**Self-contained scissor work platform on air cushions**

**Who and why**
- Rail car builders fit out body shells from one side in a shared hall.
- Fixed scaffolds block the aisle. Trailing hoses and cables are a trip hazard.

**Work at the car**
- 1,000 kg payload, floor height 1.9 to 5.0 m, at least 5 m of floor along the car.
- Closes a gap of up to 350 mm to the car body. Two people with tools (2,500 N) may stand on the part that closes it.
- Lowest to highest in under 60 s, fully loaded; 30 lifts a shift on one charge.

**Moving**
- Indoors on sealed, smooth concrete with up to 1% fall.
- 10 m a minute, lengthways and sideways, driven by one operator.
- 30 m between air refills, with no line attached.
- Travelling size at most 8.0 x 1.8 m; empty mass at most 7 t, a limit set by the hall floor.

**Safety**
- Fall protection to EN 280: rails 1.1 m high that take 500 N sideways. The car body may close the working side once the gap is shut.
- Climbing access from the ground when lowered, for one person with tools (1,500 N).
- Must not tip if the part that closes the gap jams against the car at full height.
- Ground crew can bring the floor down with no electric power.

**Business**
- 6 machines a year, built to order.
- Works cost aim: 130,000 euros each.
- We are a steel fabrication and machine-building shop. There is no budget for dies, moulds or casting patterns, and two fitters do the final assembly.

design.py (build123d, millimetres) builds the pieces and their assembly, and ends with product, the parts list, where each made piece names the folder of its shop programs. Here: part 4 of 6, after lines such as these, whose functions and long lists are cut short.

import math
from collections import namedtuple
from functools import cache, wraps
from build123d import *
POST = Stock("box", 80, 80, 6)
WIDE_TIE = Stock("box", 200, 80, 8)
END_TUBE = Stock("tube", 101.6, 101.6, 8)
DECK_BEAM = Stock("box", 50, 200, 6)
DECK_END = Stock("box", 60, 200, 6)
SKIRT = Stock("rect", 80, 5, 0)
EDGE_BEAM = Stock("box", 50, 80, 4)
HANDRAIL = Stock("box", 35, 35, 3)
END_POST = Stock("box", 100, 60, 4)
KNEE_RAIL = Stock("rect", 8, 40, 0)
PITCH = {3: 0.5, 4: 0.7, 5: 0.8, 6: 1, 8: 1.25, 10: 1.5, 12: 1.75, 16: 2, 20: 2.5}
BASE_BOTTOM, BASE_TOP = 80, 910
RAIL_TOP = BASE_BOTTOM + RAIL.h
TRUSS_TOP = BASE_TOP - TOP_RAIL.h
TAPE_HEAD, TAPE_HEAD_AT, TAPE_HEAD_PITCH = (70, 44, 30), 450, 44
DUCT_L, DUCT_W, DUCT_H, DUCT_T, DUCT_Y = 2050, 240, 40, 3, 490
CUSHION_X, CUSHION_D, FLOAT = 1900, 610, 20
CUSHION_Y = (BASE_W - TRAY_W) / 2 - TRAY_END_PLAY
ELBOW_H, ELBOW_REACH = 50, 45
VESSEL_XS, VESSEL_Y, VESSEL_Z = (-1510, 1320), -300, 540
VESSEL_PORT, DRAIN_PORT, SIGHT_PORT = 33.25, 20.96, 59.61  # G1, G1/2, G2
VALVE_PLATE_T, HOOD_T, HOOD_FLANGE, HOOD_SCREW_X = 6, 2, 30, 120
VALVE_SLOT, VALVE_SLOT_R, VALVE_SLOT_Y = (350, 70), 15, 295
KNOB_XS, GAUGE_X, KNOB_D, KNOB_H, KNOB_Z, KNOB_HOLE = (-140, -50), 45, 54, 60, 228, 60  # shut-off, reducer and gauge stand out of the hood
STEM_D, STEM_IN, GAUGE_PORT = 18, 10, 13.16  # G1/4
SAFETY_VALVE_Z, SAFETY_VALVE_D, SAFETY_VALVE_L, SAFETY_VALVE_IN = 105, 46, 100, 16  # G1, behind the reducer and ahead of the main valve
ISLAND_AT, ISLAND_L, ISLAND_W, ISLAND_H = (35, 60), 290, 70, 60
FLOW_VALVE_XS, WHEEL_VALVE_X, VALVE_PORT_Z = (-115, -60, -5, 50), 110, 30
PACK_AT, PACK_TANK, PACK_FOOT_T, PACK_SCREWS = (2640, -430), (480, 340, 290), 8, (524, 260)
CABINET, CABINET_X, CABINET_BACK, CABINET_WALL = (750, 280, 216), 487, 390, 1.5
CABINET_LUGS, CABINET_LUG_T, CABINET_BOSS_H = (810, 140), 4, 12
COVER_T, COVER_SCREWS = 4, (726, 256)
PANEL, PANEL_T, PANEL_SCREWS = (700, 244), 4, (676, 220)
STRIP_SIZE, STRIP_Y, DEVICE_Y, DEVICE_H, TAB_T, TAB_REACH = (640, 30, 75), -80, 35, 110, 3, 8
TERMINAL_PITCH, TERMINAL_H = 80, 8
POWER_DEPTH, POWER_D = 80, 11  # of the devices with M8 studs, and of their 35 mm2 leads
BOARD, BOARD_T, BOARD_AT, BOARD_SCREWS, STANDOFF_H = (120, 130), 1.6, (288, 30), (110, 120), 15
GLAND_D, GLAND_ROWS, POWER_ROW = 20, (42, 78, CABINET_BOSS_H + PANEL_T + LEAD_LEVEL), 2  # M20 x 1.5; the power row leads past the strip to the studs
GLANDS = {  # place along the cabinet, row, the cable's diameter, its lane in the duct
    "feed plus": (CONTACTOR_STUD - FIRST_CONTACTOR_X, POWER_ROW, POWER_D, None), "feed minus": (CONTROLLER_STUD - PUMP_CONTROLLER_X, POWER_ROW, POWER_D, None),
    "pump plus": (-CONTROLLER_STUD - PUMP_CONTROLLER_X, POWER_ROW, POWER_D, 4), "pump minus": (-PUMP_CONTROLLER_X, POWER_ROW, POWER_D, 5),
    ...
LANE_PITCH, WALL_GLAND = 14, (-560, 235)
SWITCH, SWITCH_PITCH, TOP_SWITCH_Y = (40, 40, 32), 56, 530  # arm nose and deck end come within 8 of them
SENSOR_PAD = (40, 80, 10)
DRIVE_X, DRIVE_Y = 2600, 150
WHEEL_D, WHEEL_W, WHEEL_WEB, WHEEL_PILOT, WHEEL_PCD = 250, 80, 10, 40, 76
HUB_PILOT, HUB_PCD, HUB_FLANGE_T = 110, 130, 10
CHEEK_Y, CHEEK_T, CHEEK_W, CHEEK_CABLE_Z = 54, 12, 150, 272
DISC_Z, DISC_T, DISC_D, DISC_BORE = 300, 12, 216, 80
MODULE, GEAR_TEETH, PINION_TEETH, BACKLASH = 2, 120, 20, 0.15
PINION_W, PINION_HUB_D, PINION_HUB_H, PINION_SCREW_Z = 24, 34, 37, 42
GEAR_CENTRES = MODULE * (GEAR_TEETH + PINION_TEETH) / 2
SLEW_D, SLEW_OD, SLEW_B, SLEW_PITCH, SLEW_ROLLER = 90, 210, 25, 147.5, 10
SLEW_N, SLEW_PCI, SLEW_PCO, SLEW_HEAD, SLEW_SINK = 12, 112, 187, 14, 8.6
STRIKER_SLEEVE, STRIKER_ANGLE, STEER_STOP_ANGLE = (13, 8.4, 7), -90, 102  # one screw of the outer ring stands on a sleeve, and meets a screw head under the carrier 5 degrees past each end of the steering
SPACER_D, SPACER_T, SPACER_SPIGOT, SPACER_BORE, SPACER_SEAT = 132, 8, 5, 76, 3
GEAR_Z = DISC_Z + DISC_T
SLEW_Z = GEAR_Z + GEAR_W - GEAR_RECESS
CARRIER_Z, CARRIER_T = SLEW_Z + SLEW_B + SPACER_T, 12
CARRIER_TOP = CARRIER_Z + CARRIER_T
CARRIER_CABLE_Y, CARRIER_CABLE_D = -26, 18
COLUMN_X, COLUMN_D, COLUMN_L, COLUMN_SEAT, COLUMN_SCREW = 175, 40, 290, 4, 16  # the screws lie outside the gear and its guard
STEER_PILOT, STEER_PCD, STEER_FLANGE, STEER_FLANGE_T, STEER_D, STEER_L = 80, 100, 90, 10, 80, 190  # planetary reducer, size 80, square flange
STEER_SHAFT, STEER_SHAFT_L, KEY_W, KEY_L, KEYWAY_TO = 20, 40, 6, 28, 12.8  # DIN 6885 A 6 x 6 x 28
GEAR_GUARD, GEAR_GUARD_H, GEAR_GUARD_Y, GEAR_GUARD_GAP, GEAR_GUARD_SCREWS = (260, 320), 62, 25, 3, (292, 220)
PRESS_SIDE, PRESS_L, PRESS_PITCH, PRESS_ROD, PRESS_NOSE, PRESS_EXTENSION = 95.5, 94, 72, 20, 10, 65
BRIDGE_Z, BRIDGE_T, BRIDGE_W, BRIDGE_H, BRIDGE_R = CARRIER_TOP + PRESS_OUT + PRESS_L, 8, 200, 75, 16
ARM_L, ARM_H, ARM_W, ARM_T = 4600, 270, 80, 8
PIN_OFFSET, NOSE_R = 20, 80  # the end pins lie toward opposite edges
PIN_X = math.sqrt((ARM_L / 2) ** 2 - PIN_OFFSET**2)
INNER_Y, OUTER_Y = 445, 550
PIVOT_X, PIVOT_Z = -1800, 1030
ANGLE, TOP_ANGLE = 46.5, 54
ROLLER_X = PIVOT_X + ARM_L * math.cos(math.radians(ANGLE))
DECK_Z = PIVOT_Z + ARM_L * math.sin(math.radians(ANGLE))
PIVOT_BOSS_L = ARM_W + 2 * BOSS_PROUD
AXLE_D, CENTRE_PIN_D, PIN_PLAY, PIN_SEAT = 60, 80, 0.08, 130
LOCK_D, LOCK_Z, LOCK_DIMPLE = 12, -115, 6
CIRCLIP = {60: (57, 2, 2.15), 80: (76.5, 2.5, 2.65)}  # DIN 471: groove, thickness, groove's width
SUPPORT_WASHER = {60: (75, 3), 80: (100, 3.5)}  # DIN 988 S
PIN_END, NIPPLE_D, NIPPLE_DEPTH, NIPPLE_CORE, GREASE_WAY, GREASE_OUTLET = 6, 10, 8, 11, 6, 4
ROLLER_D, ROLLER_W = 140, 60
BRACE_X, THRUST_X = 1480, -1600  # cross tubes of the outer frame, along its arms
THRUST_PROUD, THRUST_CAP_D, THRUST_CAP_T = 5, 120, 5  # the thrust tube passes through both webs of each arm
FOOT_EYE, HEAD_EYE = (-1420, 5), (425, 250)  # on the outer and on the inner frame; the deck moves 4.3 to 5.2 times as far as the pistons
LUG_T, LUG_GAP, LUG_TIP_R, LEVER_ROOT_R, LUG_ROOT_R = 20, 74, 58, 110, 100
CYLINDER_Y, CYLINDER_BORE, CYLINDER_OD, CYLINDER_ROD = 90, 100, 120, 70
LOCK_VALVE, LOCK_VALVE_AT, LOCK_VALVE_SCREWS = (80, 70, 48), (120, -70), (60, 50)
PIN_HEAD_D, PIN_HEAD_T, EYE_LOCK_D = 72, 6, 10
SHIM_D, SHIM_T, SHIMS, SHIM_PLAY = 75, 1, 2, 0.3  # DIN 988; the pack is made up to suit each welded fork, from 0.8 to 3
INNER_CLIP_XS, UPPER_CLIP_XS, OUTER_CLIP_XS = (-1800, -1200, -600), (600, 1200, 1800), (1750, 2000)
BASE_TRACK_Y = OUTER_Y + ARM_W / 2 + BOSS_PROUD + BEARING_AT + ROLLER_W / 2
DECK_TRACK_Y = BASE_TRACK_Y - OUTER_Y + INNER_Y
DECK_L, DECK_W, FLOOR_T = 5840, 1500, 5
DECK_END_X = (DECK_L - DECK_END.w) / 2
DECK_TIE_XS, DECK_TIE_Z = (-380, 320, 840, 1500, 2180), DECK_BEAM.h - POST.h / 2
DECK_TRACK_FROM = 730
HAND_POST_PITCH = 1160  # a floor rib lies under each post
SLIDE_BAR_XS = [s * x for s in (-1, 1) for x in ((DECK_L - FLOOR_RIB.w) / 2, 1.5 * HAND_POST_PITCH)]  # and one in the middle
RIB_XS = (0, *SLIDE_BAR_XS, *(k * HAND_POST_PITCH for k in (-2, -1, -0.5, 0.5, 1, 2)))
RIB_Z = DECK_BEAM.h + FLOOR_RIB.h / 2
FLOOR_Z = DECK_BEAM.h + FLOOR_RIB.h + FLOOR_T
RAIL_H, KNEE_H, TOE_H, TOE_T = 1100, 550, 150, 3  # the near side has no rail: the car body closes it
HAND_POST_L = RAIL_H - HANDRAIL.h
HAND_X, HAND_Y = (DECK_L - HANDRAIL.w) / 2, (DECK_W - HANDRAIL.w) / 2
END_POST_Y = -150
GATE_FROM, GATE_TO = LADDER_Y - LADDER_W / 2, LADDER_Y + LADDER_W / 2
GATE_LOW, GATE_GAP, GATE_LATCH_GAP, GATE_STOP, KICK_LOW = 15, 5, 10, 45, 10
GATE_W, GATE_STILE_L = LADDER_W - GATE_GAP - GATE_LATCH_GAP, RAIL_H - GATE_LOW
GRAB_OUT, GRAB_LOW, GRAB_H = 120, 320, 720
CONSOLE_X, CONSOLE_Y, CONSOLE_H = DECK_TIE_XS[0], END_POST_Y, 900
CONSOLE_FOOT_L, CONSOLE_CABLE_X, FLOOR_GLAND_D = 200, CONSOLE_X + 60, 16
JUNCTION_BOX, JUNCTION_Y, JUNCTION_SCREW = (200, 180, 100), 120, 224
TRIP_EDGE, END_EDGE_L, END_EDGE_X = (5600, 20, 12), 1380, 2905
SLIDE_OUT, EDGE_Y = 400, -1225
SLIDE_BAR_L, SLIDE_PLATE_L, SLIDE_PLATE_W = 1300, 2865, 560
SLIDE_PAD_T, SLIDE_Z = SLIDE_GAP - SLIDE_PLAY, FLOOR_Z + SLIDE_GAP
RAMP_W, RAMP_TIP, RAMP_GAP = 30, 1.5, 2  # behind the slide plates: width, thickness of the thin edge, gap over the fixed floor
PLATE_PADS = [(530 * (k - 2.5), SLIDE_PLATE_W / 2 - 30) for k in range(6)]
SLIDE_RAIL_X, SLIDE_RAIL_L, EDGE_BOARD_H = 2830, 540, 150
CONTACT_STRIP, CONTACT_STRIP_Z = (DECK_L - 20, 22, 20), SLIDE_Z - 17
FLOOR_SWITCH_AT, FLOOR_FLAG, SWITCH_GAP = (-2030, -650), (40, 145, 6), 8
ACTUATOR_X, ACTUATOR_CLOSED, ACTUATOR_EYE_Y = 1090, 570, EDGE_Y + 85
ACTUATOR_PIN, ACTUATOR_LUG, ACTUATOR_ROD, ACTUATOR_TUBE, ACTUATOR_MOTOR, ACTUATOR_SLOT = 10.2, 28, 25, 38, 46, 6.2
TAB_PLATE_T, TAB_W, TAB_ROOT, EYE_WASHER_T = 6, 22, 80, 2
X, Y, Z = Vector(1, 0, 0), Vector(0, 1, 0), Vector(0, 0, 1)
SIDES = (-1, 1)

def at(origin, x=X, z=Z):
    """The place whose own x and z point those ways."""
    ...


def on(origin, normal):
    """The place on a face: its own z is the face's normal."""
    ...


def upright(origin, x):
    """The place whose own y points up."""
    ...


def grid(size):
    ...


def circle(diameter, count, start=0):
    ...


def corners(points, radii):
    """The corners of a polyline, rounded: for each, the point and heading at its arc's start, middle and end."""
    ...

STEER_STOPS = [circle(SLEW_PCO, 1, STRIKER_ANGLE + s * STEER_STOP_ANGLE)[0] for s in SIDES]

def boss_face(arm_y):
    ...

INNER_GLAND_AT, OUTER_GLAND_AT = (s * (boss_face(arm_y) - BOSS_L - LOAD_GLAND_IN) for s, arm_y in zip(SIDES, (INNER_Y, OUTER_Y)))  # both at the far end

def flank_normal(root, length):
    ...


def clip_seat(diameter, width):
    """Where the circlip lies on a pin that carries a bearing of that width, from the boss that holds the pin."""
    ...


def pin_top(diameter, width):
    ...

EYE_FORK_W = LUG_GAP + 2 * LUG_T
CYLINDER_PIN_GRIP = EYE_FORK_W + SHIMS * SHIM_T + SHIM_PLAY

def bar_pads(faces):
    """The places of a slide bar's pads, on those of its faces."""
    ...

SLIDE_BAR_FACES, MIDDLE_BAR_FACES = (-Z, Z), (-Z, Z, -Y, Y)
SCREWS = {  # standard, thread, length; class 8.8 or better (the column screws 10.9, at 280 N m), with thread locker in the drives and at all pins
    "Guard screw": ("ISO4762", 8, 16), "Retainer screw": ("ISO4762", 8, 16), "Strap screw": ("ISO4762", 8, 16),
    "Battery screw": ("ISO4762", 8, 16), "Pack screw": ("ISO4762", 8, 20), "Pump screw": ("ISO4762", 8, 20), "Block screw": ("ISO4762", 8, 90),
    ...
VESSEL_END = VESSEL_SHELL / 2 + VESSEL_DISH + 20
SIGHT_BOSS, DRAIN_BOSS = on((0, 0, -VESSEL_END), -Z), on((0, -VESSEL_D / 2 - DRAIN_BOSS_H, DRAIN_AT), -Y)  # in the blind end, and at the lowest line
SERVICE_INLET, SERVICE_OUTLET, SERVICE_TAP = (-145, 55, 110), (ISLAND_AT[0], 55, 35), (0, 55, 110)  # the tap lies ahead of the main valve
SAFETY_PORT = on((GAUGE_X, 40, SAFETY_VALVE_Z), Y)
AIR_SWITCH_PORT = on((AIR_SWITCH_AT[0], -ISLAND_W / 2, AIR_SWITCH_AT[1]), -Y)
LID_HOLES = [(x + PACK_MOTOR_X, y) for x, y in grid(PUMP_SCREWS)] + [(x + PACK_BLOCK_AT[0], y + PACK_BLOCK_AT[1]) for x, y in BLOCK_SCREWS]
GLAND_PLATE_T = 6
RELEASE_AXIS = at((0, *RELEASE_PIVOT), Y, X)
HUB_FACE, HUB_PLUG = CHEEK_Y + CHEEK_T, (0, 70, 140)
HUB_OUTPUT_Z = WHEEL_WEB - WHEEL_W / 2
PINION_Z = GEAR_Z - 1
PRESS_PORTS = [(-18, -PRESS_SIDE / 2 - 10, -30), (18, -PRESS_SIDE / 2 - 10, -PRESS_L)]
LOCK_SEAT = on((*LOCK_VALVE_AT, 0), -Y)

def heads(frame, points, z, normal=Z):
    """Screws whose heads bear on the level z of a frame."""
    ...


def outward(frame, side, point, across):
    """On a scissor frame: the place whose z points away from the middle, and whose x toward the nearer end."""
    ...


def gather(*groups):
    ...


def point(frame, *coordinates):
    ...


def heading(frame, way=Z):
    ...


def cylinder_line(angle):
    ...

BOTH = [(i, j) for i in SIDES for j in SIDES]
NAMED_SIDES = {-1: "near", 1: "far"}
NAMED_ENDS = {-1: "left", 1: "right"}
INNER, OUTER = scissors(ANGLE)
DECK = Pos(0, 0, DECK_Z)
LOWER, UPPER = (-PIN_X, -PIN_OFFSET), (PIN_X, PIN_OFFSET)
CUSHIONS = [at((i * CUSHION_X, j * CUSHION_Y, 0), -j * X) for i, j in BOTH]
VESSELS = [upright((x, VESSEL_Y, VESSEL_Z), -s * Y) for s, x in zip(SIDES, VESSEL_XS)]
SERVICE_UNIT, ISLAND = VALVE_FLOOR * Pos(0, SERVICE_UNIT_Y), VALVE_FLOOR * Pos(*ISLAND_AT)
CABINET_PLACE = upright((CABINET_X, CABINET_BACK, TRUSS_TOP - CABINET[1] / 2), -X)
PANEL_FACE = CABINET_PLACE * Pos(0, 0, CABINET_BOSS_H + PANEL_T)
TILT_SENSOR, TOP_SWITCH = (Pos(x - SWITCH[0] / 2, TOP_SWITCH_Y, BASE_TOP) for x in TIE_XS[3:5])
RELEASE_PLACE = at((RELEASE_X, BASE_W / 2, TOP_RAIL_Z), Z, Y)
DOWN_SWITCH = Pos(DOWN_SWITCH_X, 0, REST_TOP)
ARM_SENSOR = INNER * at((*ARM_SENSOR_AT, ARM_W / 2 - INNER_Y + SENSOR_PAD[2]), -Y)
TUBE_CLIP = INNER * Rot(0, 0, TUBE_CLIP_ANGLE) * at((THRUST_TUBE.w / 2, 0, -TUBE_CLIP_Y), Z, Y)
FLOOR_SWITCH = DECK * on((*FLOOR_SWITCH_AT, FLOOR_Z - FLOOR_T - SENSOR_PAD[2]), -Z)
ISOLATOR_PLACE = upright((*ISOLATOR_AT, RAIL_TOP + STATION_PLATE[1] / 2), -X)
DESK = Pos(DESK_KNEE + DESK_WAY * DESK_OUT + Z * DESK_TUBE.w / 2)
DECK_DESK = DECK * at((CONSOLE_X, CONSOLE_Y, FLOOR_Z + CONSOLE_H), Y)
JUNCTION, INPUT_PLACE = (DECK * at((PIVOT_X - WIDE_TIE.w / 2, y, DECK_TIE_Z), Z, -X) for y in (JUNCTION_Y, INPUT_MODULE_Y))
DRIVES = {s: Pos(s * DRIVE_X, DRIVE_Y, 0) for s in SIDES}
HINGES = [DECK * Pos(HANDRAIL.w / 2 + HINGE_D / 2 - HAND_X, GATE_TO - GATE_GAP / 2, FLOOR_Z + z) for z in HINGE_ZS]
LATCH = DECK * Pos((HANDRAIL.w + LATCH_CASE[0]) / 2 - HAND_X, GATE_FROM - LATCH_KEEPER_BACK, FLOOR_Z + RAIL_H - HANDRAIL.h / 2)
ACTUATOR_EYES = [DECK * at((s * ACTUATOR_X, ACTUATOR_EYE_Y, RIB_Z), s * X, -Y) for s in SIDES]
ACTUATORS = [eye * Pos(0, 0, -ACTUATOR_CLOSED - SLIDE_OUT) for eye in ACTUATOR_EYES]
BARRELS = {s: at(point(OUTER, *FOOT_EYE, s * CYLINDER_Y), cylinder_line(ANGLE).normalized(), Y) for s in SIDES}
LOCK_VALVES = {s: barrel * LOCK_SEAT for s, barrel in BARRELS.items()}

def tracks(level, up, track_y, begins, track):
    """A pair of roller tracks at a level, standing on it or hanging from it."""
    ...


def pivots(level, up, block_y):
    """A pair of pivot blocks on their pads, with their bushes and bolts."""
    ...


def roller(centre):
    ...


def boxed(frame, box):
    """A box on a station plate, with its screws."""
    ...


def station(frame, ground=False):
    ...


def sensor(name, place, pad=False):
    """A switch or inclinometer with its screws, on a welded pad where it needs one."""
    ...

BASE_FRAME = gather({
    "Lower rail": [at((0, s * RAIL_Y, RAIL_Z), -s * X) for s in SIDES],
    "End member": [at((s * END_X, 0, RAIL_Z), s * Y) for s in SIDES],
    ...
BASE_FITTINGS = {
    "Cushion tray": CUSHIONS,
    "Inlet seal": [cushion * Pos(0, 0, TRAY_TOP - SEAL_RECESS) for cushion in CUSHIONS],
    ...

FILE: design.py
def drive_unit(end):
    drive, name = DRIVES[end], NAMED_ENDS[end]
    hub, steering = drive * upright((0, 0, WHEEL_D / 2), -X), drive * Pos(0, GEAR_CENTRES, 0)
    meshed = steering * Rot(0, 0, 180 / PINION_TEETH)
    columns, guard = [(s * COLUMN_X, 0) for s in SIDES], drive * at((0, GEAR_GUARD_Y, CARRIER_Z), X, Y)
    striker, *ring_screws = heads(drive, circle(SLEW_PCO, SLEW_N, STRIKER_ANGLE), SLEW_Z + SLEW_B - SLEW_SINK)
    return {
        f"{name} carrier": {
            "Carrier": [drive * Pos(0, 0, CARRIER_Z)], "Bearing spacer": [drive * Pos(0, 0, CARRIER_Z - SPACER_T)], "Slew inner ring": [drive * Pos(0, 0, SLEW_Z)],
            "Inner ring screw": heads(drive, circle(SLEW_PCI, SLEW_N), CARRIER_TOP), "Steering stop screw": heads(drive, STEER_STOPS, CARRIER_Z, -Z),
            "Guide column": heads(drive, columns, CARRIER_TOP - COLUMN_SEAT), "Column screw": heads(drive, columns, CARRIER_Z, -Z),
            "Press rod": [drive * Pos(0, 0, CARRIER_TOP)], "Rod screw": heads(drive, [(0, 0)], CARRIER_Z + SPACER_SEAT, -Z),
            "Steering motor": [steering * Pos(0, 0, CARRIER_TOP)], "Steering motor screw": heads(steering, circle(STEER_PCD, 4, 45), CARRIER_TOP + STEER_FLANGE_T),
            "Carrier grommet": [drive * Pos(0, CARRIER_CABLE_Y, CARRIER_Z + SPACER_SEAT)], "Gear guard": [guard],
            "Gear guard end": [guard * at((0, GEAR_GUARD_H / 2, s * (GEAR_GUARD[1] / 2 - HOOD_T)), X, s * Z) for s in SIDES],
            "Gear guard screw": [guard * on((x, HOOD_T, z), Y) for x, z in grid(GEAR_GUARD_SCREWS)],
        },
        f"{name} pinion": {
            "Steering shaft": [meshed * Pos(0, 0, CARRIER_TOP)], "Steering pinion": [meshed * Pos(0, 0, PINION_Z)],
            "Pinion screw": [meshed * on((0, STEER_SHAFT / 2 + SCREWS["Pinion screw"][2], PINION_Z + PINION_SCREW_Z), Y)],
        },
        f"{name} swivel": {
            "Swivel disc": [drive * Pos(0, 0, DISC_Z)], "Wheel cheek": [hub * Pos(0, 0, CHEEK_Y)], "Steering gear": [drive * Pos(0, 0, GEAR_Z)],
            "Slew outer ring": [drive * Pos(0, 0, SLEW_Z)], "Outer ring screw": ring_screws,
            "Striker sleeve": [striker], "Striker screw": [striker * Pos(0, 0, STRIKER_SLEEVE[2])],
            "Hub motor": [hub], "Hub screw": heads(hub, circle(HUB_PCD, 6), HUB_FACE + HUB_FLANGE_T),
        },
        f"{name} wheel": {"Hub output": [hub], "Drive wheel": [hub], "Wheel screw": heads(hub, circle(WHEEL_PCD, 6), -WHEEL_W / 2, -Z)},
    }


def pinned(bosses, diameter, width, name, pin):
    """The pins in their bosses, each with its locking screw, washer, circlip and nipple."""
    seat, lock = clip_seat(diameter, width), f"{name} lock screw"
    return {
        pin: bosses, lock: [boss * on((diameter / 2 - LOCK_DIMPLE + SCREWS[lock][2], 0, LOCK_Z), X) for boss in bosses],
        f"{name} washer": [boss * Pos(0, 0, seat - SUPPORT_WASHER[diameter][1]) for boss in bosses],
        f"{name} circlip": [boss * Pos(0, 0, seat) for boss in bosses],
        "Grease nipple": [on(point(boss, 0, 0, pin_top(diameter, width)), heading(boss)) * Rot(0, 0, 180) for boss in bosses],
    }


def load_gland(frame, across):
    return frame * at((PIN_X, PIN_OFFSET - END_TUBE.w / 2, across), Z, -Y)


LOAD_GLANDS = {"inner frame": load_gland(INNER, INNER_GLAND_AT), "outer frame": load_gland(OUTER, OUTER_GLAND_AT)}


def scissor_frame(frame, arm_y, web, tube_name, lug_name, root, root_r, eye):
    bosses = [outward(frame, s, end, boss_face(arm_y)) for end in (LOWER, UPPER) for s in SIDES]
    reach = Vector(eye) - Vector(root)
    toward_eye, normal = reach.normalized(), flank_normal(root_r, reach.length)
    pins = [frame * at((*eye, s * (CYLINDER_Y + LUG_GAP / 2 + LUG_T)), toward_eye * normal.X + Z.cross(toward_eye) * normal.Y, s * Z) for s in SIDES]
    return gather({
        web: [frame * Pos(0, 0, i * arm_y + (j * (ARM_W - ARM_T) - ARM_T) / 2) for i, j in BOTH],
        "Arm flange": [frame * at((0, 0, i * arm_y), j * X) for i, j in BOTH],
        "Doubler": [outward(frame, s, (0, 0), arm_y + ARM_W / 2) for s in SIDES],
        "End boss": bosses, tube_name: [frame * at((*end, 0), Z, X) for end in (LOWER, UPPER)],
        lug_name: [frame * at((*root, i * CYLINDER_Y + (j * (LUG_GAP + LUG_T) - LUG_T) / 2), toward_eye) for i, j in BOTH],
        "Eye lock screw": [pin * on((AXLE_D / 2 - LOCK_DIMPLE + SCREWS["Eye lock screw"][2], 0, -LUG_T / 2), X) for pin in pins],
        "Cylinder pin": pins, "Pin circlip": [pin * Pos(0, 0, -CYLINDER_PIN_GRIP - CIRCLIP[AXLE_D][1]) for pin in pins],
        "Pin shim": [pin * Pos(0, 0, -EYE_FORK_W - k * SHIM_T) * Rot(180, 0, 0) for k in range(SHIMS) for pin in pins],
        "Grease nipple": [pin * Pos(0, 0, PIN_HEAD_T) for pin in pins],
    }, pinned(bosses[:2], AXLE_D, ROLLER_W, "Axle", "Axle"), pinned(bosses[2:], AXLE_D, ROLLER_W, "Axle", "Load pin"))


CENTRE_BOSSES = [outward(INNER, s, (0, 0), boss_face(INNER_Y)) for s in SIDES]
INNER_FRAME = gather(scissor_frame(INNER, INNER_Y, "Arm web", "Inner end tube", "Lift lever", (0, 0), LEVER_ROOT_R, HEAD_EYE), {
    "Centre boss": CENTRE_BOSSES, "Centre tube": [INNER * at((0, 0, 0), Z, X)],
    "Hose clip": [INNER * at((x, 0, ARM_W / 2 - INNER_Y), Y, X) for x in INNER_CLIP_XS + UPPER_CLIP_XS] + [TUBE_CLIP], "Cable gland": [LOAD_GLANDS["inner frame"]],
}, pinned(CENTRE_BOSSES, CENTRE_PIN_D, PIVOT_BOSS_L, "Centre", "Centre pin"), sensor("Inclinometer", ARM_SENSOR, pad=True))
OUTER_FRAME = gather(scissor_frame(OUTER, OUTER_Y, "Outer arm web", "Outer end tube", "Cylinder lug", (THRUST_X, 0), LUG_ROOT_R, FOOT_EYE), {
    "Pivot boss": [outward(OUTER, s, (0, 0), boss_face(OUTER_Y)) for s in SIDES],
    "Centre bush": [OUTER * at((0, 0, i * OUTER_Y + j * PIVOT_BOSS_L / 2), X, j * Z) for i, j in BOTH],
    "Brace tube": [OUTER * at((BRACE_X, 0, 0), Z, X)], "Thrust tube": [OUTER * at((THRUST_X, 0, 0), Z, X)],
    "Thrust cap": [outward(OUTER, s, (THRUST_X, 0), OUTER_Y + ARM_W / 2 + THRUST_PROUD) for s in SIDES],
    "Hose clip": [OUTER * at((x, 0, OUTER_Y - ARM_W / 2), Y, -X) for x in OUTER_CLIP_XS], "Cable gland": [LOAD_GLANDS["outer frame"]],
})


def posts(spots, floor):
    return [DECK * at((x, y, floor + HAND_POST_L / 2), Z, X) for x, y in spots]


def actuator_pins(eyes, grip, bolt, washer=0):
    """Bolts from below through the actuators' eyes, with their nuts on top."""
    seats = [on(eye.position - grip / 2 * Z, -Z) for eye in eyes]
    return {
        bolt: [seat * Pos(0, 0, washer) for seat in seats], **({"Eye washer": seats} if washer else {}),
        "Actuator nut": [Pos(eye.position + grip / 2 * Z) for eye in eyes],
    }


HAND_Z, KNEE_Z, TOE_Z = FLOOR_Z + RAIL_H - HANDRAIL.h / 2, FLOOR_Z + KNEE_H, FLOOR_Z + TOE_H / 2
GATE_POSTS = [(-HAND_X, GATE_FROM - HANDRAIL.w / 2), (-HAND_X, GATE_TO + HANDRAIL.w / 2)]
SHORT_Y, KNEE_X = (GATE_FROM - DECK_W / 2) / 2, (DECK_L + KNEE_RAIL.w) / 2
DECK_FRAME = gather({name: [DECK * spot for spot in spots] for name, spots in {
    "Deck beam": [Pos(0, s * (DECK_W - DECK_BEAM.w) / 2, DECK_BEAM.h / 2) for s in SIDES],
    "Deck end": [at((s * DECK_END_X, 0, DECK_END.h / 2), Y) for s in SIDES],
    "Beam cap": [at((i * DECK_L / 2, j * (DECK_W - DECK_BEAM.w) / 2, DECK_BEAM.h / 2), Y, i * X) for i, j in BOTH],
    "Deck tie": [at((x, 0, DECK_TIE_Z), Y) for x in DECK_TIE_XS], "Pivot beam": [at((PIVOT_X, 0, DECK_TIE_Z), Y)],
    "Floor rib": [at((x, 0, RIB_Z), Y) for x in RIB_XS], "Floor plate": [Pos(s * DECK_L / 4, 0, FLOOR_Z - FLOOR_T) for s in SIDES],
    "Deck skirt": [at((0, (DECK_W + SKIRT.h) / 2, FLOOR_Z - SKIRT.w / 2), X, -Y)],
    "Console foot": [at((CONSOLE_X, CONSOLE_Y, RIB_Z), Y)], "Console post": [at((CONSOLE_X, CONSOLE_Y, FLOOR_Z + CONSOLE_H / 2), Z, X)],
    "Floor gland": [Pos(CONSOLE_CABLE_X, CONSOLE_Y, FLOOR_Z)],
    "Rear tab": [at((s * ACTUATOR_X, ACTUATOR_EYE_Y + ACTUATOR_CLOSED + SLIDE_OUT, RIB_Z - s * TAB_PLATE_T / 2), s * X, s * Z) for s in SIDES],
    "End post": [at((s * (DECK_L - END_POST.h) / 2, END_POST_Y, FLOOR_Z + HAND_POST_L / 2), Z, X) for s in SIDES],
    "Long handrail": [Pos(0, HAND_Y, HAND_Z)], "End handrail": [at((HAND_X, -HANDRAIL.w / 2, HAND_Z), Y)],
    "Short handrail": [at((-HAND_X, SHORT_Y, HAND_Z), Y)], "Gate handrail": [at((-HAND_X, (GATE_TO + DECK_W / 2 - HANDRAIL.w) / 2, HAND_Z), Y)],
    "Handrail cap": [
        *(on((s * DECK_L / 2, HAND_Y, HAND_Z), s * X) for s in SIDES), *(on((s * HAND_X, -DECK_W / 2, HAND_Z), -Y) for s in SIDES),
        on((-HAND_X, GATE_FROM, HAND_Z), Y), on((-HAND_X, GATE_TO, HAND_Z), -Y),
    ],
    "Long knee rail": [Pos(0, (DECK_W + KNEE_RAIL.w) / 2, KNEE_Z)], "End knee rail": [at((KNEE_X, 0, KNEE_Z), Y)],
    "Short knee rail": [at((-KNEE_X, SHORT_Y + GATE_STOP / 2, KNEE_Z), Y)],
    "Long toe board": [on((s * DECK_L / 4, DECK_W / 2, TOE_Z), Y) for s in SIDES], "End toe board": [on((DECK_L / 2, 0, TOE_Z), X)],
    "Short toe board": [on((-DECK_L / 2, SHORT_Y, TOE_Z), -X)], "Corner toe board": [on((-DECK_L / 2, (GATE_TO + DECK_W / 2) / 2, TOE_Z), -X)],
    "Grab hoop": [upright((-DECK_L / 2, y, FLOOR_Z + GRAB_LOW), -X) for _, y in GATE_POSTS],
    "Name plate": [on((0, -DECK_W / 2, DECK_BEAM.h / 2), -Y)],
    "Trip edge": [on((0, s * (DECK_W - DECK_BEAM.w) / 2, 0), -Z) for s in SIDES], "End trip edge": [at((s * END_EDGE_X, 0, 0), Y, -Z) for s in SIDES],
}.items()}, {
    "Hand post": posts([(i * HAND_X, j * HAND_Y) for i, j in BOTH] + [((k - 1.5) * HAND_POST_PITCH, HAND_Y) for k in range(4)] + GATE_POSTS, FLOOR_Z),
    "Hinge post leaf": HINGES, "Latch keeper": [LATCH * on((0, 0, 0), -Y)], "Actuator housing": ACTUATORS,
    "Junction box": [JUNCTION], "Input module": [INPUT_PLACE],
    "Junction screw": [screw for box in (JUNCTION, INPUT_PLACE) for screw in heads(box, [(0, s * JUNCTION_SCREW / 2) for s in SIDES], TAB_T)],
}, tracks(DECK_Z + DECK_BEAM.h - POST.h, -1, DECK_TRACK_Y, DECK_TRACK_FROM, "Deck track"), pivots(DECK_Z + DECK_BEAM.h - WIDE_TIE.h, -1, BASE_TRACK_Y),
    station(DECK_DESK), sensor("Limit switch", FLOOR_SWITCH, pad=True), actuator_pins(ACTUATORS, ACTUATOR_LUG, "Rear eye bolt", EYE_WASHER_T))

SLIDE_TOP, SLIDE_RAIL_Y = SLIDE_Z + FLOOR_T, EDGE_Y + SLIDE_RAIL_L / 2
MIDDLE_BAR, *SLIDE_BARS = [at((x, EDGE_Y + EDGE_BEAM.w + SLIDE_BAR_L / 2, RIB_Z), Y) for x in (0, *SLIDE_BAR_XS)]
SLIDE_PLATES = [Pos(s * SLIDE_PLATE_L / 2, EDGE_Y + SLIDE_PLATE_W / 2, SLIDE_Z) for s in SIDES]
SLIDING_FLOOR = gather({name: [DECK * spot for spot in spots] for name, spots in {
    "Edge beam": [Pos(0, EDGE_Y + EDGE_BEAM.w / 2, SLIDE_Z - EDGE_BEAM.h / 2)],
    "Slide bar": SLIDE_BARS, "Middle bar": [MIDDLE_BAR], "Slide plate": SLIDE_PLATES,
    "Ramp strip": [Pos(s * SLIDE_PLATE_L / 2, EDGE_Y + SLIDE_PLATE_W, FLOOR_Z + RAMP_GAP) for s in SIDES],
    "Slide pad": [
        *(bar * pad for bar in SLIDE_BARS for pad in bar_pads(SLIDE_BAR_FACES)), *(MIDDLE_BAR * pad for pad in bar_pads(MIDDLE_BAR_FACES)),
        *(pad for sheet in SLIDE_PLATES for pad in heads(sheet, PLATE_PADS, 0, -Z)),
    ],
    "Front tab": [at((s * ACTUATOR_X, ACTUATOR_EYE_Y, RIB_Z - TAB_PLATE_T / 2), -Y) for s in SIDES],
    "Floor flag": [on((FLOOR_SWITCH_AT[0], EDGE_Y + EDGE_BEAM.w + FLOOR_FLAG[1] / 2, FLOOR_Z - FLOOR_T - SENSOR_PAD[2] - SWITCH[2] - SWITCH_GAP), -Z)],
    "Edge board": [on((s * SLIDE_PLATE_L / 2, EDGE_Y, SLIDE_Z + EDGE_BOARD_H / 2), -Y) for s in SIDES],
    "Slide handrail": [at((s * SLIDE_RAIL_X, SLIDE_RAIL_Y, SLIDE_TOP + RAIL_H - HANDRAIL.h / 2), Y) for s in SIDES],
    "Handrail cap": [on((i * SLIDE_RAIL_X, SLIDE_RAIL_Y + j * SLIDE_RAIL_L / 2, SLIDE_TOP + RAIL_H - HANDRAIL.h / 2), j * Y) for i, j in BOTH],
    "Slide knee rail": [at((s * (SLIDE_RAIL_X + (HANDRAIL.w + KNEE_RAIL.w) / 2), SLIDE_RAIL_Y, KNEE_Z), Y) for s in SIDES],
    "Slide toe board": [on((s * (SLIDE_RAIL_X + HANDRAIL.w / 2), SLIDE_RAIL_Y, SLIDE_TOP + TOE_H / 2), s * X) for s in SIDES],
    "Contact strip": [on((0, EDGE_Y, CONTACT_STRIP_Z), -Y)], "Corner edge": [at((0, EDGE_Y, SLIDE_Z - EDGE_BEAM.h), Y, X)],
}.items()}, {
    "Hand post": posts([(i * SLIDE_RAIL_X, SLIDE_RAIL_Y + j * (SLIDE_RAIL_L - HANDRAIL.w) / 2) for i, j in BOTH], SLIDE_TOP), "Actuator rod": ACTUATOR_EYES,
}, actuator_pins(ACTUATOR_EYES, ACTUATOR_ROD, "Front eye bolt"))

GATE = DECK * Pos(-HAND_X, GATE_TO - GATE_GAP - GATE_W / 2, FLOOR_Z)
STILE_YS = [s * (GATE_W - HANDRAIL.w) / 2 for s in SIDES]
ROLLERS = {
    **{f"{NAMED_SIDES[s]} base roller": ("base", "outer frame", Vector(ROLLER_X, s * BASE_TRACK_Y, PIVOT_Z)) for s in SIDES},
    **{f"{NAMED_SIDES[s]} deck roller": ("deck", "inner frame", Vector(ROLLER_X, s * DECK_TRACK_Y, DECK_Z)) for s in SIDES},
}

BODIES = {
    "cushions": {"Diaphragm": CUSHIONS},
    "base": gather(BASE_FRAME, BASE_FITTINGS, pivots(BASE_TOP, 1, DECK_TRACK_Y), station(DESK, ground=True), boxed(ISOLATOR_PLACE, "Isolator box"),
                   sensor("Limit switch", TOP_SWITCH), sensor("Limit switch", DOWN_SWITCH), sensor("Inclinometer", TILT_SENSOR)),
    **drive_unit(-1), **drive_unit(1),
    "inner frame": INNER_FRAME, "outer frame": OUTER_FRAME,
    **{name: roller(centre) for name, (_, _, centre) in ROLLERS.items()},
    **{f"{NAMED_SIDES[s]} barrel": {"Cylinder barrel": [BARRELS[s]], "Lock valve": [LOCK_VALVES[s]], "Lock valve screw": heads(LOCK_VALVES[s], grid(LOCK_VALVE_SCREWS), LOCK_VALVE[2])} for s in SIDES},
    **{f"{NAMED_SIDES[s]} rod": {"Cylinder rod": [BARRELS[s] * Pos(cylinder_line(ANGLE).length, 0, 0)]} for s in SIDES},
    "deck": DECK_FRAME, "sliding floor": SLIDING_FLOOR,
    "gate": {
        "Gate stile": [GATE * at((0, y, GATE_LOW + GATE_STILE_L / 2), Z, X) for y in STILE_YS], "Hinge gate leaf": HINGES, "Latch case": [LATCH],
        "Handrail cap": [GATE * on((0, y, z), way) for y in STILE_YS for z, way in ((GATE_LOW, -Z), (RAIL_H, Z))],
        "Gate rail": [GATE * at((0, 0, z), Y) for z in (KNEE_H, RAIL_H - HANDRAIL.h / 2)],
        "Kick plate": [GATE * on((-HANDRAIL.w / 2, 0, (KICK_LOW + TOE_H) / 2), -X)],
    },
    "latch bolt": {"Latch bolt": [LATCH]}, "release lever": {"Release lever": [RELEASE_PLACE * RELEASE_AXIS]},
}
PLACES = gather(*BODIES.values())


# ================================================================ materials and bought units
S355, S235 = "structural steel S355", "mild steel S235"
ORANGE, YELLOW = "#e8850f paint", "#dfa31c paint"
MADE = {name: (material, finish) for material, finish, names in (
    (S355, ORANGE, (
        "Lower rail", "End member", "Cross member", "Pack bearer", "Rest pad", "Cushion plate", "Tray angle", "Saddle", "Bridge leg", "Drive bridge", "Guide tube",
        "Corner post", "Middle post", "Apex post", "Stub post", "Diagonal", "Top rail", "Top tie", "Wide tie", "Rail cap", "End wall", "Rest plate", "Valve plate",
        "Prop fork", "Sub rail", "Running strip", "Track stop", "Roller guard", "Roller keeper", "Keeper post", "Pivot pad", "Ladder side", "Tread", "Station plate",
        "Arm web", "Arm flange", "Doubler", "End boss", "Centre boss", "Pivot boss", "Inner end tube", "Outer end tube", "Centre tube", "Brace tube", "Thrust tube",
        "Lift lever", "Cylinder lug", "Deck beam", "Deck end", "Beam cap", "Deck tie", "Pivot beam", "Deck track", "Floor rib", "End post", "Rear tab",
        "Edge beam", "Slide bar", "Front tab", "Pivot block", "Service prop", "Carrier", "Swivel disc", "Wheel cheek", "Desk arm",
        "Jack pad", "Tray stop", "Guide bar", "Prop hook", "Top tread", "Outer arm web", "Thrust cap", "Middle bar", "Battery bearer", "Console post", "Console foot")),
    (S235, ORANGE, (
        "Cable duct", "Sensor arm", "Sensor gusset", "Rest leg", "Tube cap", "Hose clip", "Floor plate", "Slide plate",
        "Vessel strap", "Valve hood", "Hood end", "Tray retainer", "Gear guard", "Gear guard end", "Sensor pad", "Floor flag", "Deck skirt")),
    (S355, YELLOW, ("Hand post", "Long handrail", "End handrail", "Short handrail", "Gate handrail", "Slide handrail", "Gate stile", "Grab hoop", "Gate rail")),
    (S235, YELLOW, (
        "Side guard", "End guard", "Handrail cap", "Long knee rail", "End knee rail", "Short knee rail", "Slide knee rail",
        "Long toe board", "End toe board", "Short toe board", "Edge board", "Corner toe board", "Kick plate", "Latch keeper", "Slide toe board", "Ramp strip")),
    ("alloy steel 42CrMo4", "chrome", ("Axle", "Centre pin", "Cylinder pin", "Guide column")),
    ("alloy steel 42CrMo4", "blackened steel", ("Steering gear", "Steering pinion")),
    ("steel C45", "blackened steel", ("Roller", "Bearing spacer")),
    ("phosphor bronze", "bronze", ("Axle bush", "Centre bush")),
    ("acetal (POM)", "black plastic", ("Slide pad",)),
    ("aluminium 5052-H32", "white paint", ("Name plate",)),
    ("aluminium 5052-H32", "aluminium", ("Mounting panel",)),
    ("FR4", "green plastic", ("Control board",)),
) for name in names}


def unit(sold_as, material, finish, grams, *threads):
    return {"bought": sold_as, "material": material, "finish": finish, "grams": grams, **({"threads": list(threads)} if threads else {})}


def thread(d, start, length, way=-Z, male=False, pitch=None):
    return {"male": male, "d": d, "pitch": pitch or PITCH[d], "from": list(Vector(start)), "to": list(Vector(start) + way * length)}


CUSHION = "air cushion cassette 610, pneumatic diaphragm actuator, 30 kN"
SERVICE = "air service unit G1, 40 to 6 bar: lockable shut-off, filter, reducer, ports for gauge and safety valve, monitored double main valve with exhaust, 24 V 5 W"
VALVE_ISLAND = "valve island: four automatic cushion flow regulators G3/4, a test port G1/4, and a spring-return 5/2 valve 24 V 2.4 W with its own inlet and check valve"
ENCLOSURE = "steel enclosure 750 x 280 x 220, IP54"
CONTROL_STATION = "control station 24 V: stop button, four hold-to-run buttons, joystick with dead-man contact and RS-485, overload and tilt lamps; at the ground also key selector and emergency lowering"
ISOLATOR_UNIT = "lockable two-pole switch-fuse 160 A 80 V dc in a box IP54, with charging socket"
SLEWING_BEARING = "bolted crossed roller bearing 90 x 210 x 25, static 76.8 kN"
HUB_DRIVE = "hub gear motor 48 V 400 W 1500 rpm: planetary reducer 100:1, brake, encoder, 125 N m, 250 peak"
STEERING_DRIVE = "planetary gear motor 48 V 60 W, size 80, 150:1, keyed shaft 20 x 40, absolute encoder, 20 N m, 40 peak"
PRESS_CYLINDER = "compact air cylinder ISO 21287, bore 80, stroke 40, rod extended by 65"
LIFT_CYLINDER = "single-acting hydraulic cylinder 100/70, stroke 710, closed 1120, 250 bar, bushed eyes 60, breather, valve flange"
ACTUATOR = "self-locking screw actuator 24 V 3 A with end switches and Hall encoder, 1.5 kN, 12 mm/s, 400 stroke"
SPRING_HINGE = "self-closing weld-on spring hinge 100, 3 N m when shut"
SLAM_LATCH = "weld-on slam latch: bevelled bolt 12, throw 15, spring 5 N"
HAND_RELEASE = "emergency lowering lever 4:1 with return spring, for three Bowden cables"
BLACK = "black plastic"
BOUGHT = {
    **{name: {"bought": f"{standard} M{d}x{length}"} for name, (standard, d, length) in SCREWS.items()},
    "Rest nut": {"bought": "ISO4035 M20"}, "Actuator nut": {"bought": "ISO7040 M10"}, "Eye washer": {"bought": "ISO7089 M10"},
    "Axle circlip": {**unit("external circlip DIN 471 60 x 2", "spring steel", "blackened steel", 13), "flexible": True},
    "Pin circlip": {**unit("external circlip DIN 471 60 x 2", "spring steel", "blackened steel", 13), "flexible": True},
    "Centre circlip": {**unit("external circlip DIN 471 80 x 2.5", "spring steel", "blackened steel", 27), "flexible": True},
    "Axle washer": unit("support washer DIN 988 S 60 x 75", "spring steel", "blackened steel", 37),
    "Centre washer": unit("support washer DIN 988 S 80 x 100", "spring steel", "blackened steel", 77),
    "Pin shim": unit("shim ring DIN 988 60 x 75 x 1", "steel", "ground steel", 12),
    "Load pin": unit("load pin 60, 30 kN, 0.5%, two axes, two channels, 24 V, CANopen Safety, with grease way", "stainless steel", "ground steel", 4700,
                     thread(NIPPLE_D, (0, 0, pin_top(AXLE_D, ROLLER_W)), NIPPLE_DEPTH, pitch=1)),
    "Grease nipple": unit("angled cone nipple DIN 71412 C, M10 x 1", "steel", "zinc steel", 14, thread(NIPPLE_D, (0, 0, 0), 5.5, male=True, pitch=1)),
    "Striker sleeve": unit("spacer sleeve for M8, 13 x 8.4 x 7", "steel", "zinc steel", 4),
    "Guide bush": unit("wrapped PTFE composite bush ISO 3547 40 x 44 x 40", "steel", "bronze", 80),
    "Standoff": unit("hexagon standoff M3 x 15, male and female", "brass", "nickel", 3, thread(3, (0, 0, 0), 6, male=True), thread(3, (0, 0, STANDOFF_H), 7)),
    "Cushion tray": unit(CUSHION, "aluminium", "aluminium", 19000),
    "Diaphragm": unit(CUSHION, "TPU", "#6b3a1c plastic", 1400),
    "Inlet seal": unit("lip seal 90 for a cushion cassette, 50 Shore A", "rubber NBR", "black rubber", 18),
    "Slot trim": unit("rubber edge trim for 6 mm plate", "rubber EPDM", "black rubber", 35),
    "Carrier grommet": unit("rubber sleeve grommet 18 x 13 for 9 mm plate", "rubber EPDM", "black rubber", 3),
    "Air elbow": unit("weld-on steel elbow with hose union G3/4", "steel", ORANGE, 450),
    "Air vessel": unit("air vessel 420 L, 40 bar: port G1, drain G1/2, inspection opening G2", "steel", ORANGE, 283000, thread(VESSEL_PORT, (0, 0, VESSEL_END), 26, pitch=2.309),
                       thread(SIGHT_PORT, SIGHT_BOSS.position, 26, Z, pitch=2.309), thread(DRAIN_PORT, DRAIN_BOSS.position, 17, Y, pitch=1.814)),
    "Inspection plug": unit("screw plug DIN 910 G2 with sealing ring", "steel", ORANGE, 730, thread(SIGHT_PORT, (0, 0, 0), 20, male=True, pitch=2.309)),
    "Drain cock": unit("drain cock G1/2, 40 bar", "brass", "brass", 230, thread(DRAIN_PORT, (0, 0, 0), 12, male=True, pitch=1.814)),
    "Strap liner": unit("cellular EPDM foam strip 40 x 10", "foam", "#b8600c rubber", 50),
    "Vessel head": unit("vessel head G1: shut-off, safety valve set to 40 bar, gauge, vent, charging coupling", "brass", "brass", 3000, thread(VESSEL_PORT, (0, 0, 0), 18, male=True, pitch=2.309)),
    "Service unit": unit(SERVICE, "aluminium", "aluminium", 7500, thread(GAUGE_PORT, (GAUGE_X, 0, KNOB_Z), STEM_IN + 3, pitch=1.337),
                         thread(VESSEL_PORT, SAFETY_PORT.position, SAFETY_VALVE_IN + 4, -Y, pitch=2.309)),
    "Air knob": unit(SERVICE, "PA6", BLACK, 60),
    "Safety valve": unit("full-lift air safety valve G1, seat 24, set to 7 bar", "brass", "brass", 900, thread(VESSEL_PORT, (0, 0, 0), SAFETY_VALVE_IN, male=True, pitch=2.309)),
    "Air switch": unit("two-channel safety pressure switch G1/4, 24 V, set to 0.2 bar, proof 16 bar", "stainless steel", "ground steel", 160, thread(GAUGE_PORT, (0, 0, 0), STEM_IN, male=True, pitch=1.337)),
    "Air gauge": unit("pressure gauge 50, 10 bar, G1/4, with rosette", "steel", "black paint", 110, thread(GAUGE_PORT, (0, 0, 0), STEM_IN, male=True, pitch=1.337)),
    "Valve manifold": unit(VALVE_ISLAND, "aluminium", "aluminium", 3000, thread(GAUGE_PORT, AIR_SWITCH_PORT.position, STEM_IN + 3, Y, pitch=1.337)),
    "Flow valve": unit(VALVE_ISLAND, "aluminium", BLACK, 800), "Wheel valve": unit(VALVE_ISLAND, "aluminium", BLACK, 700),
    "Oil tank": unit("oil tank 40 L with gear pump 6 cm3, coupling and filter", "steel", ORANGE, 44000, *(thread(8, (x, y, PACK_TANK[2]), PACK_FOOT_T) for x, y in LID_HOLES)),
    "Pump motor": unit("dc pump motor 48 V 5.5 kW, 2900 rpm", "steel", "#22406e paint", 38000),
    "Lift valve block": unit("lift valve block G1/2: check, relief 160 bar, proportional lowering valve 24 V 19 W with cable override", "steel", "zinc steel", 7700),
    "Lock valve": unit("flanged cylinder lock valve G1/2: normally shut seat valve 24 V 19 W with cable override, pressure-compensated flow regulator 10 L/min with free inflow, "
                       "relief 250 bar, pressure sensor 4 to 20 mA", "steel", "zinc steel", 2600),
    "Release housing": unit(HAND_RELEASE, "aluminium", "black paint", 900), "Release lever": unit(HAND_RELEASE, "aluminium", "red paint", 200),
    "Battery": unit("sealed lead gel traction battery 48 V 140 Ah in a steel trough with lifting ears, with 160 A plug and socket", "lead", "#33302c paint", 185000),
    "Isolator box": unit(ISOLATOR_UNIT, "PC", "grey plastic", 2600), "Isolator handle": unit(ISOLATOR_UNIT, "PA6", "red plastic", 70),
    "Cabinet": unit(ENCLOSURE, "steel", ORANGE, 13300, *(thread(6, (x, y, CABINET[2]), 12) for x, y in grid(COVER_SCREWS)), *(thread(6, (x, y, CABINET_BOSS_H), 10) for x, y in grid(PANEL_SCREWS)),
                    *(thread(GLAND_D, (-x, -CABINET[1] / 2, GLAND_ROWS[row]), GLAND_PLATE_T, Y, pitch=1.5) for x, row, _, _ in GLANDS.values())),
    "Cabinet cover": unit(ENCLOSURE, "steel", ORANGE, 6500),
    "Cable gland": unit("cable gland M20 x 1.5, 6 to 13", "brass", "nickel", 35, thread(GLAND_D, (0, 0, 0), 8, male=True, pitch=1.5)),
    "Floor gland": unit("cable gland M16 x 1.5, 5 to 10", "brass", "nickel", 24, thread(FLOOR_GLAND_D, (0, 0, 0), 8, male=True, pitch=1.5)),
    "Contactor": unit("contactor 48 V 200 A, M8 studs, mirror contact, coil 24 V 10 W", "PA6", BLACK, 800),
    "Pump controller": unit("pump motor controller 48 V 200 A, M8 studs, with precharge", "aluminium", "aluminium", 1100),
    "Servo driver": unit("two-axis servo driver 48 V, 2 x 20 A peak, brake output, RS-485", "aluminium", "dark grey paint", 800),
    "Converter": unit("dc converter 48 to 24 V 20 A, with buffer battery 1.3 Ah", "aluminium", "aluminium", 1800),
    "Safety controller": unit("modular safety controller 24 V, PL e: 32 inputs, 4 analogue inputs, CANopen Safety, RS-485 gateway, 8 monitored relay outputs 6 A, 4 signal outputs", "PA6", "yellow plastic", 1000),
    "Input module": unit("remote safety input module 24 V, PL e, IP67: 24 inputs, CANopen Safety", "PBT", "yellow plastic", 450),
    "Warning beacon": unit("flashing LED beacon with sounder, 24 V 5 W, 100 dB", "PC", "#f09a10 plastic", 300),
    "Terminal strip": unit("terminal blocks 6 mm2 41 A and 2.5 mm2 24 A on a rail, with a fuse terminal for each branch", "PA6", "grey plastic", 1600),
    "Inclinometer": unit("two-channel inclinometer 24 V, 40 x 40, CANopen Safety", "PBT", BLACK, 120),
    "Limit switch": unit("inductive safety switch 24 V, two outputs, 40 x 40, range 20", "PBT", "yellow plastic", 110),
    "Tape head": unit("optical tape sensor 24 V, RS-485", "aluminium", YELLOW, 180, *(thread(5, (s * TAPE_HEAD_PITCH / 2, 0, 0), 11, Z) for s in SIDES)),
    "Station box": unit(CONTROL_STATION, "PC", ORANGE, 700), "Station button": unit(CONTROL_STATION, "PA6", BLACK, 30),
    "Stop button": unit(CONTROL_STATION, "PA6", "red plastic", 60), "Joystick": unit(CONTROL_STATION, "PA6", BLACK, 150),
    "Key selector": unit(CONTROL_STATION, "PA6", BLACK, 70), "Rescue button": unit(CONTROL_STATION, "PA6", "yellow plastic", 40),
    "Overload lamp": unit(CONTROL_STATION, "PC", "red plastic", 20), "Tilt lamp": unit(CONTROL_STATION, "PC", "yellow plastic", 20),
    "Junction box": unit("junction box 200 x 180 x 100 with terminals and a synchronising controller for two actuators, 24 V 10 A, with current trip", "PC", "grey plastic", 1300),
    "Contact strip": unit("safety contact strip 22 x 20, 24 V", "rubber EPDM", "black rubber", 1900),
    "Trip edge": unit("safety trip edge 20 x 12, 24 V", "rubber EPDM", "#b8600c rubber", 1100),
    "End trip edge": unit("safety trip edge 20 x 12, 24 V, cut to 1380", "rubber EPDM", "#b8600c rubber", 270),
    "Corner edge": unit("safety edge, corner profile 56 x 38, 24 V", "rubber EPDM", "#d0740e rubber", 3800),
    "Latch case": unit(SLAM_LATCH, "steel", YELLOW, 320), "Latch bolt": unit(SLAM_LATCH, "steel", "zinc steel", 125),
    "Hinge post leaf": unit(SPRING_HINGE, "steel", YELLOW, 180), "Hinge gate leaf": unit(SPRING_HINGE, "steel", YELLOW, 150),
    "Slew outer ring": unit(SLEWING_BEARING, "bearing steel", "ground steel", 3041),
    "Slew inner ring": unit(SLEWING_BEARING, "bearing steel", "ground steel", 1859, *(thread(8, (x, y, SLEW_B), SLEW_B) for x, y in circle(SLEW_PCI, SLEW_N))),
    "Drive wheel": unit("polyurethane drive wheel 250 x 80, flange mounted", "steel", "#8a4a1e plastic", 7500),
    "Hub motor": unit(HUB_DRIVE, "steel", "black paint", 9500),
    "Hub output": unit(HUB_DRIVE, "steel", "ground steel", 1400, *(thread(8, (x, y, HUB_OUTPUT_Z), 14, Z) for x, y in circle(WHEEL_PCD, 6))),
    "Steering motor": unit(STEERING_DRIVE, "steel", "black paint", 4200),
    "Steering shaft": unit(STEERING_DRIVE, "steel", "ground steel", 140),
    "Press cylinder": unit(PRESS_CYLINDER, "aluminium", "aluminium", 1700, *(thread(10, (x, y, 0), 20) for x, y in grid((PRESS_PITCH, PRESS_PITCH)))),
    "Press rod": unit(PRESS_CYLINDER, "steel", "chrome", 450, thread(12, (0, 0, 0), 22, Z)),
    "Cylinder barrel": unit(LIFT_CYLINDER, "steel", ORANGE, 34000, *(thread(8, point(LOCK_SEAT, x, y, 0), 16, Y) for x, y in grid(LOCK_VALVE_SCREWS))),
    "Cylinder rod": unit(LIFT_CYLINDER, "steel", "chrome", 34500),
    "Actuator housing": unit(ACTUATOR, "aluminium and zinc", "aluminium", 1776), "Actuator rod": unit(ACTUATOR, "stainless steel", "chrome", 1004),
}

JOINS = {  # each piece, and the pieces that it is joined to where they meet
    "weld": {  # MAG fillets, with a leg of the thinner wall; at the centre bosses, centre tube and thrust tube the edges are bevelled by hand and welded through
        "Lower rail": ("End member", "Cross member", "Rest pad", "Cushion plate", "Corner post", "Middle post", "Apex post", "Stub post", "Diagonal", "Rail cap", "Jack pad", "Station plate"),
        "Top rail": ("Corner post", "Middle post", "Apex post", "Diagonal", "Top tie", "Wide tie", "Rail cap", "Sub rail", "Desk arm", "Ladder side"),
        "Cross member": ("Pack bearer", "Battery bearer", "Cushion plate", "Saddle", "Cable duct", "Bridge leg"), "End member": ("Pack bearer", "Bridge leg"),
        "Cushion plate": ("Tray angle", "Tray stop", "Air elbow"), "Drive bridge": ("Bridge leg", "Guide tube"), "Diagonal": ("Stub post",),
        "Corner post": ("End wall", "Sensor arm", "Sensor gusset"), "End wall": ("Sensor arm", "Sensor gusset", "Ladder side"), "Sensor arm": ("Sensor gusset",), "Ladder side": ("Tread", "Top tread"),
        "Wide tie": ("End wall", "Ladder side", "Rest leg", "Pivot pad"), "Rest leg": ("Rest plate",), "Top tie": ("Valve plate",), "Station plate": ("Desk arm", "Console post"),
        "Sub rail": ("Running strip", "Guide bar", "Track stop", "Roller guard", "Keeper post", "Prop fork"), "Roller keeper": ("Roller guard", "Keeper post"),
        "Handrail cap": ("Long handrail", "End handrail", "Short handrail", "Gate handrail", "Slide handrail", "Gate stile"),
        "Desk arm": ("Tube cap",), "Valve hood": ("Hood end",), "Gear guard": ("Gear guard end",), "Swivel disc": ("Wheel cheek",), "Service prop": ("Prop hook",),
        "Arm web": ("Arm flange", "Doubler", "End boss", "Centre boss", "Hose clip", "Sensor pad"), "Doubler": ("Centre boss", "Pivot boss"),
        "Outer arm web": ("Arm flange", "Doubler", "End boss", "Pivot boss", "Brace tube", "Thrust tube", "Hose clip"),
        "End boss": ("Inner end tube", "Outer end tube"), "Centre tube": ("Centre boss", "Lift lever", "Hose clip"), "Thrust tube": ("Cylinder lug", "Thrust cap"),
        "Deck beam": ("Deck end", "Beam cap", "Deck tie", "Pivot beam", "Floor rib"), "Deck track": ("Deck tie", "Deck end", "Running strip", "Guide bar", "Track stop", "Roller guard", "Keeper post"),
        "Pivot beam": ("Pivot pad",), "Floor rib": ("Floor plate", "Rear tab", "Deck skirt"), "Floor plate": ("Hand post", "End post", "Console post", "Sensor pad"),
        "Console foot": ("Deck tie", "Floor plate"),
        "Hand post": ("Long handrail", "End handrail", "Short handrail", "Gate handrail", "Long knee rail", "End knee rail", "Short knee rail", "Long toe board", "End toe board",
                      "Short toe board", "Corner toe board", "Grab hoop", "Hinge post leaf", "Slide plate", "Slide handrail", "Slide knee rail", "Slide toe board", "Edge board"),
        "End post": ("End handrail", "Short handrail", "End knee rail", "Short knee rail", "End toe board", "Short toe board"),
        "Edge beam": ("Slide bar", "Middle bar", "Front tab", "Floor flag", "Slide plate"), "Slide plate": ("Edge board", "Ramp strip"),
        "Gate stile": ("Gate rail", "Kick plate", "Hinge gate leaf"), "Latch case": ("Gate stile", "Gate rail"), "Latch keeper": ("Short handrail",),
    },
    "press": {"Axle bush": ("Pivot block", "Roller"), "Centre bush": ("Pivot boss",), "Guide bush": ("Guide tube",), "Slide pad": ("Slide bar", "Middle bar", "Slide plate"),
              "Air knob": ("Service unit",)},
    "clamp": {"Strap liner": ("Air vessel",)},  # by friction, between strap and saddle
    "snap": {"Axle circlip": ("Axle", "Load pin"), "Centre circlip": ("Centre pin",), "Pin circlip": ("Cylinder pin",), "Slot trim": ("Valve plate",), "Carrier grommet": ("Carrier",)},
    "glue": {"Vessel strap": ("Strap liner",), "Deck beam": ("Name plate", "Trip edge"), "Deck end": ("End trip edge",), "Edge beam": ("Contact strip", "Corner edge")},
    "rests": {"Service prop": ("Prop fork",)},
}


# ================================================================ hoses and cables
def run(body, d, *points, bend=3.2):
    """The marks of a line that is laid through corner points, with bends of so many diameters."""
    points = [Vector(p) for p in points]
    marks = [(points[0], (points[1] - points[0]).normalized())]
    for start, _, end in corners(points, [bend * d] * len(points)):
        marks += [start, end]
    marks.append((points[-1], (points[-1] - points[-2]).normalized()))
    return [[body, list(spot), list(way)] for spot, way in marks]


def mark(body, frame, spot, way):
    return [body, list(point(frame, *spot)), list(heading(frame, Vector(way).normalized()))]


def line(d, through, finish="black rubber"):
    return {"d": d, "finish": finish, "through": through}


DUCT_FLOOR, UNDER_TIES, HOSE_D, OIL_HOSE_D, PILOT_D = RAIL_TOP + DUCT_T + 7, TRUSS_TOP - 15, 26, 20, 8
WEB_Y = INNER_Y - ARM_W / 2 - 14  # lines lie this far from the middle along the far inner arm
UNDER_GLANDS, STUDS = 460, [(DEVICE_Y + s * TERMINAL_PITCH / 2, POWER_DEPTH + TERMINAL_H) for s in SIDES]  # the lower and the upper row
CLIP_LANES = {  # side by side under the clips
    "deck": 47, "near release": 36, "near lock valve": 28, "near hose": 14, "far release": -1, "far lock valve": -9, "far hose": -23, "arm sensor": -38,
}
TUBE_LANES = {"near release": 50, "near lock valve": 38, "near hose": 17, "far release": -6, "far lock valve": -20, "far hose": -43}  # under the clip on the centre tube
LOOP_AT, LOOP_ASIDE, LOOP_SAG = 500, 120, 150  # from each lock valve to the slack loop of its lines, which the scissors take up as they close


def duct_lane(lane):
    return DUCT_Y - DUCT_W / 2 + 11 + lane * LANE_PITCH


def from_cabinet(name, *points):
    """From the terminal strip, or from a stud, through its gland; a point with no y lies in the cable's lane."""
    along, row, d, lane = GLANDS[name]
    x, y, stud = CABINET_X + along, CABINET_BACK + GLAND_ROWS[row], point(PANEL_FACE, -along, *STUDS[0])
    start = [stud, (x, y, stud.Z)] if row == POWER_ROW else [(x, y, CABINET_PLACE.position.Z + STRIP_Y - STRIP_SIZE[1] / 2)]
    if lane is None:
        return run("base", d, *start, *points)
    lane_y = duct_lane(lane)
    drop = [(x, y, UNDER_GLANDS), (x, lane_y, 310), (x, lane_y, DUCT_FLOOR)]
    return run("base", d, *start, *drop, *[(px, lane_y if py is None else py, pz) for px, py, pz in points])


def cable(name, *points, then=()):
    return line(GLANDS[name][2], from_cabinet(name, *points) + list(then))


def drive_lines(end):
    name, x, hole_y, plug_y, slot_y = NAMED_ENDS[end], end * DRIVE_X, DRIVE_Y + CARRIER_CABLE_Y, DRIVE_Y + HUB_PLUG[2], DRIVE_Y + GEAR_CENTRES
    wheel_x, steer_x, level, d = end * 2343, end * 2420, CARRIER_TOP + 48, GLANDS[f"{name} wheel"][2]
    wheel = cable(f"{name} wheel", (wheel_x, None, DUCT_FLOOR), (wheel_x, None, level), (wheel_x, 20, level), (wheel_x + end * 45, 20, level), then=[
        *run(f"{name} carrier", d, (x - end * 45, 20, level), (x, 20, level), (x, hole_y, level), (x, hole_y, CARRIER_Z)),
        [f"{name} swivel", [x, hole_y, DISC_Z + DISC_T], [0, 0, -1]],
        *run(f"{name} swivel", d, (x, hole_y, DISC_Z + DISC_T - 1), (x, hole_y, CHEEK_CABLE_Z), (x, plug_y, CHEEK_CABLE_Z), (x, plug_y, WHEEL_D / 2 + HUB_PLUG[1]))[2:]])
    steering = cable(f"{name} steering", (steer_x, None, DUCT_FLOOR), (steer_x, None, 620), then=[[f"{name} carrier", [x, slot_y, CARRIER_TOP + STEER_L + 50], [0, 0, -1]], [f"{name} carrier", [x, slot_y, CARRIER_TOP + STEER_L], [0, 0, -1]]])
    hoses = []
    for k, (port_x, port_y, port_z) in enumerate(PRESS_PORTS):
        start = point(ISLAND, WHEEL_VALVE_X + (2 * k - 1) * 11, ISLAND_W / 2 + 15, ISLAND_H + VALVE_PORT_Z + end * 12)
        drop_y, z, lane_y, riser = VALVE_SLOT_Y + end * 12, BRIDGE_Z + port_z + 11, 545 - 9 * k, 2270 + 20 * k
        way = [(start.X, 20, 770), (start.X, 20, z)] if end < 0 else [(start.X, lane_y, 770), (start.X, lane_y, DUCT_FLOOR), (riser, lane_y, DUCT_FLOOR), (riser, lane_y, z), (riser, 20, z)]
        hoses.append(line(PILOT_D, run("base", PILOT_D, start, (start.X, drop_y, start.Z), (start.X, drop_y, 770), *way, (x + port_x, 20, z), (x + port_x, DRIVE_Y + port_y - 8, z)), "blue plastic"))
    return [wheel, steering, *hoses]


def air_hoses():
    head_xs = [point(vessel, 0, 0, VESSEL_END + 40).X for vessel in VESSELS]
    inlet, outlet = point(SERVICE_UNIT, *SERVICE_INLET), point(SERVICE_UNIT, *SERVICE_OUTLET)
    elbow_z, port_y, floor = BASE_BOTTOM + ELBOW_H, CUSHION_Y - ELBOW_REACH, RAIL_TOP + DUCT_T + HOSE_D / 2 + 1
    ports = [point(ISLAND, x, ISLAND_W / 2 + 15, ISLAND_H + VALVE_PORT_Z) for x in FLOW_VALVE_XS]
    down = lambda k, z: [ports[k], (ports[k].X, VALVE_SLOT_Y, ports[k].Z), (ports[k].X, VALVE_SLOT_Y, z)]
    along = lambda k, y, x: [(ports[k].X, y, 400), (ports[k].X, y, floor), (x, y, floor), (x, y, 400)]
    into = lambda x, y, side: [(x, y, elbow_z), (x, side * port_y, elbow_z)]
    tap, wheel_valve = point(SERVICE_UNIT, *SERVICE_TAP), point(ISLAND, WHEEL_VALVE_X, -ISLAND_W / 2 - 15, ISLAND_H + VALVE_PORT_Z)
    pilot = line(PILOT_D, run("base", PILOT_D, tap, (tap.X, wheel_valve.Y - 60, tap.Z), wheel_valve - 60 * Y, wheel_valve), "blue plastic")
    return [pilot] + [line(HOSE_D, run("base", HOSE_D, *points)) for points in (
        [(head_xs[1], VESSEL_Y - 50, VESSEL_Z), (head_xs[1], VESSEL_Y - 160, VESSEL_Z), (head_xs[0], VESSEL_Y - 160, VESSEL_Z), (head_xs[0], VESSEL_Y - 50, VESSEL_Z)],
        [(head_xs[0], VESSEL_Y + 50, VESSEL_Z), (head_xs[0], 100, VESSEL_Z), (head_xs[0], 100, 805), (inlet.X, 100, 805), (inlet.X, VALVE_SLOT_Y, 805), (inlet.X, VALVE_SLOT_Y, inlet.Z), inlet],
        [outlet, point(ISLAND, 0, -ISLAND_W / 2 - 15, SERVICE_OUTLET[2])],
        [*down(0, 400), *along(0, 592, CUSHION_X), (CUSHION_X, 100, 400), *into(CUSHION_X, 100, -1)],
        [*down(1, 400), *along(1, 564, CUSHION_X - 60), (CUSHION_X - 60, 170, 400), *into(CUSHION_X, 170, 1)],
        [*down(2, 700), (-CUSHION_X, 100, 560), *into(-CUSHION_X, 100, -1)],
        [*down(3, 480), (-CUSHION_X, 170, 350), *into(-CUSHION_X, 170, 1)],
    )]


def up_the_arm(name, clips=len(INNER_CLIP_XS), past=60):
    return [mark("inner frame", INNER, (x, CLIP_LANES[name], -WEB_Y), X) for x in (INNER_CLIP_XS[0] - 60, INNER_CLIP_XS[clips - 1] + past)]
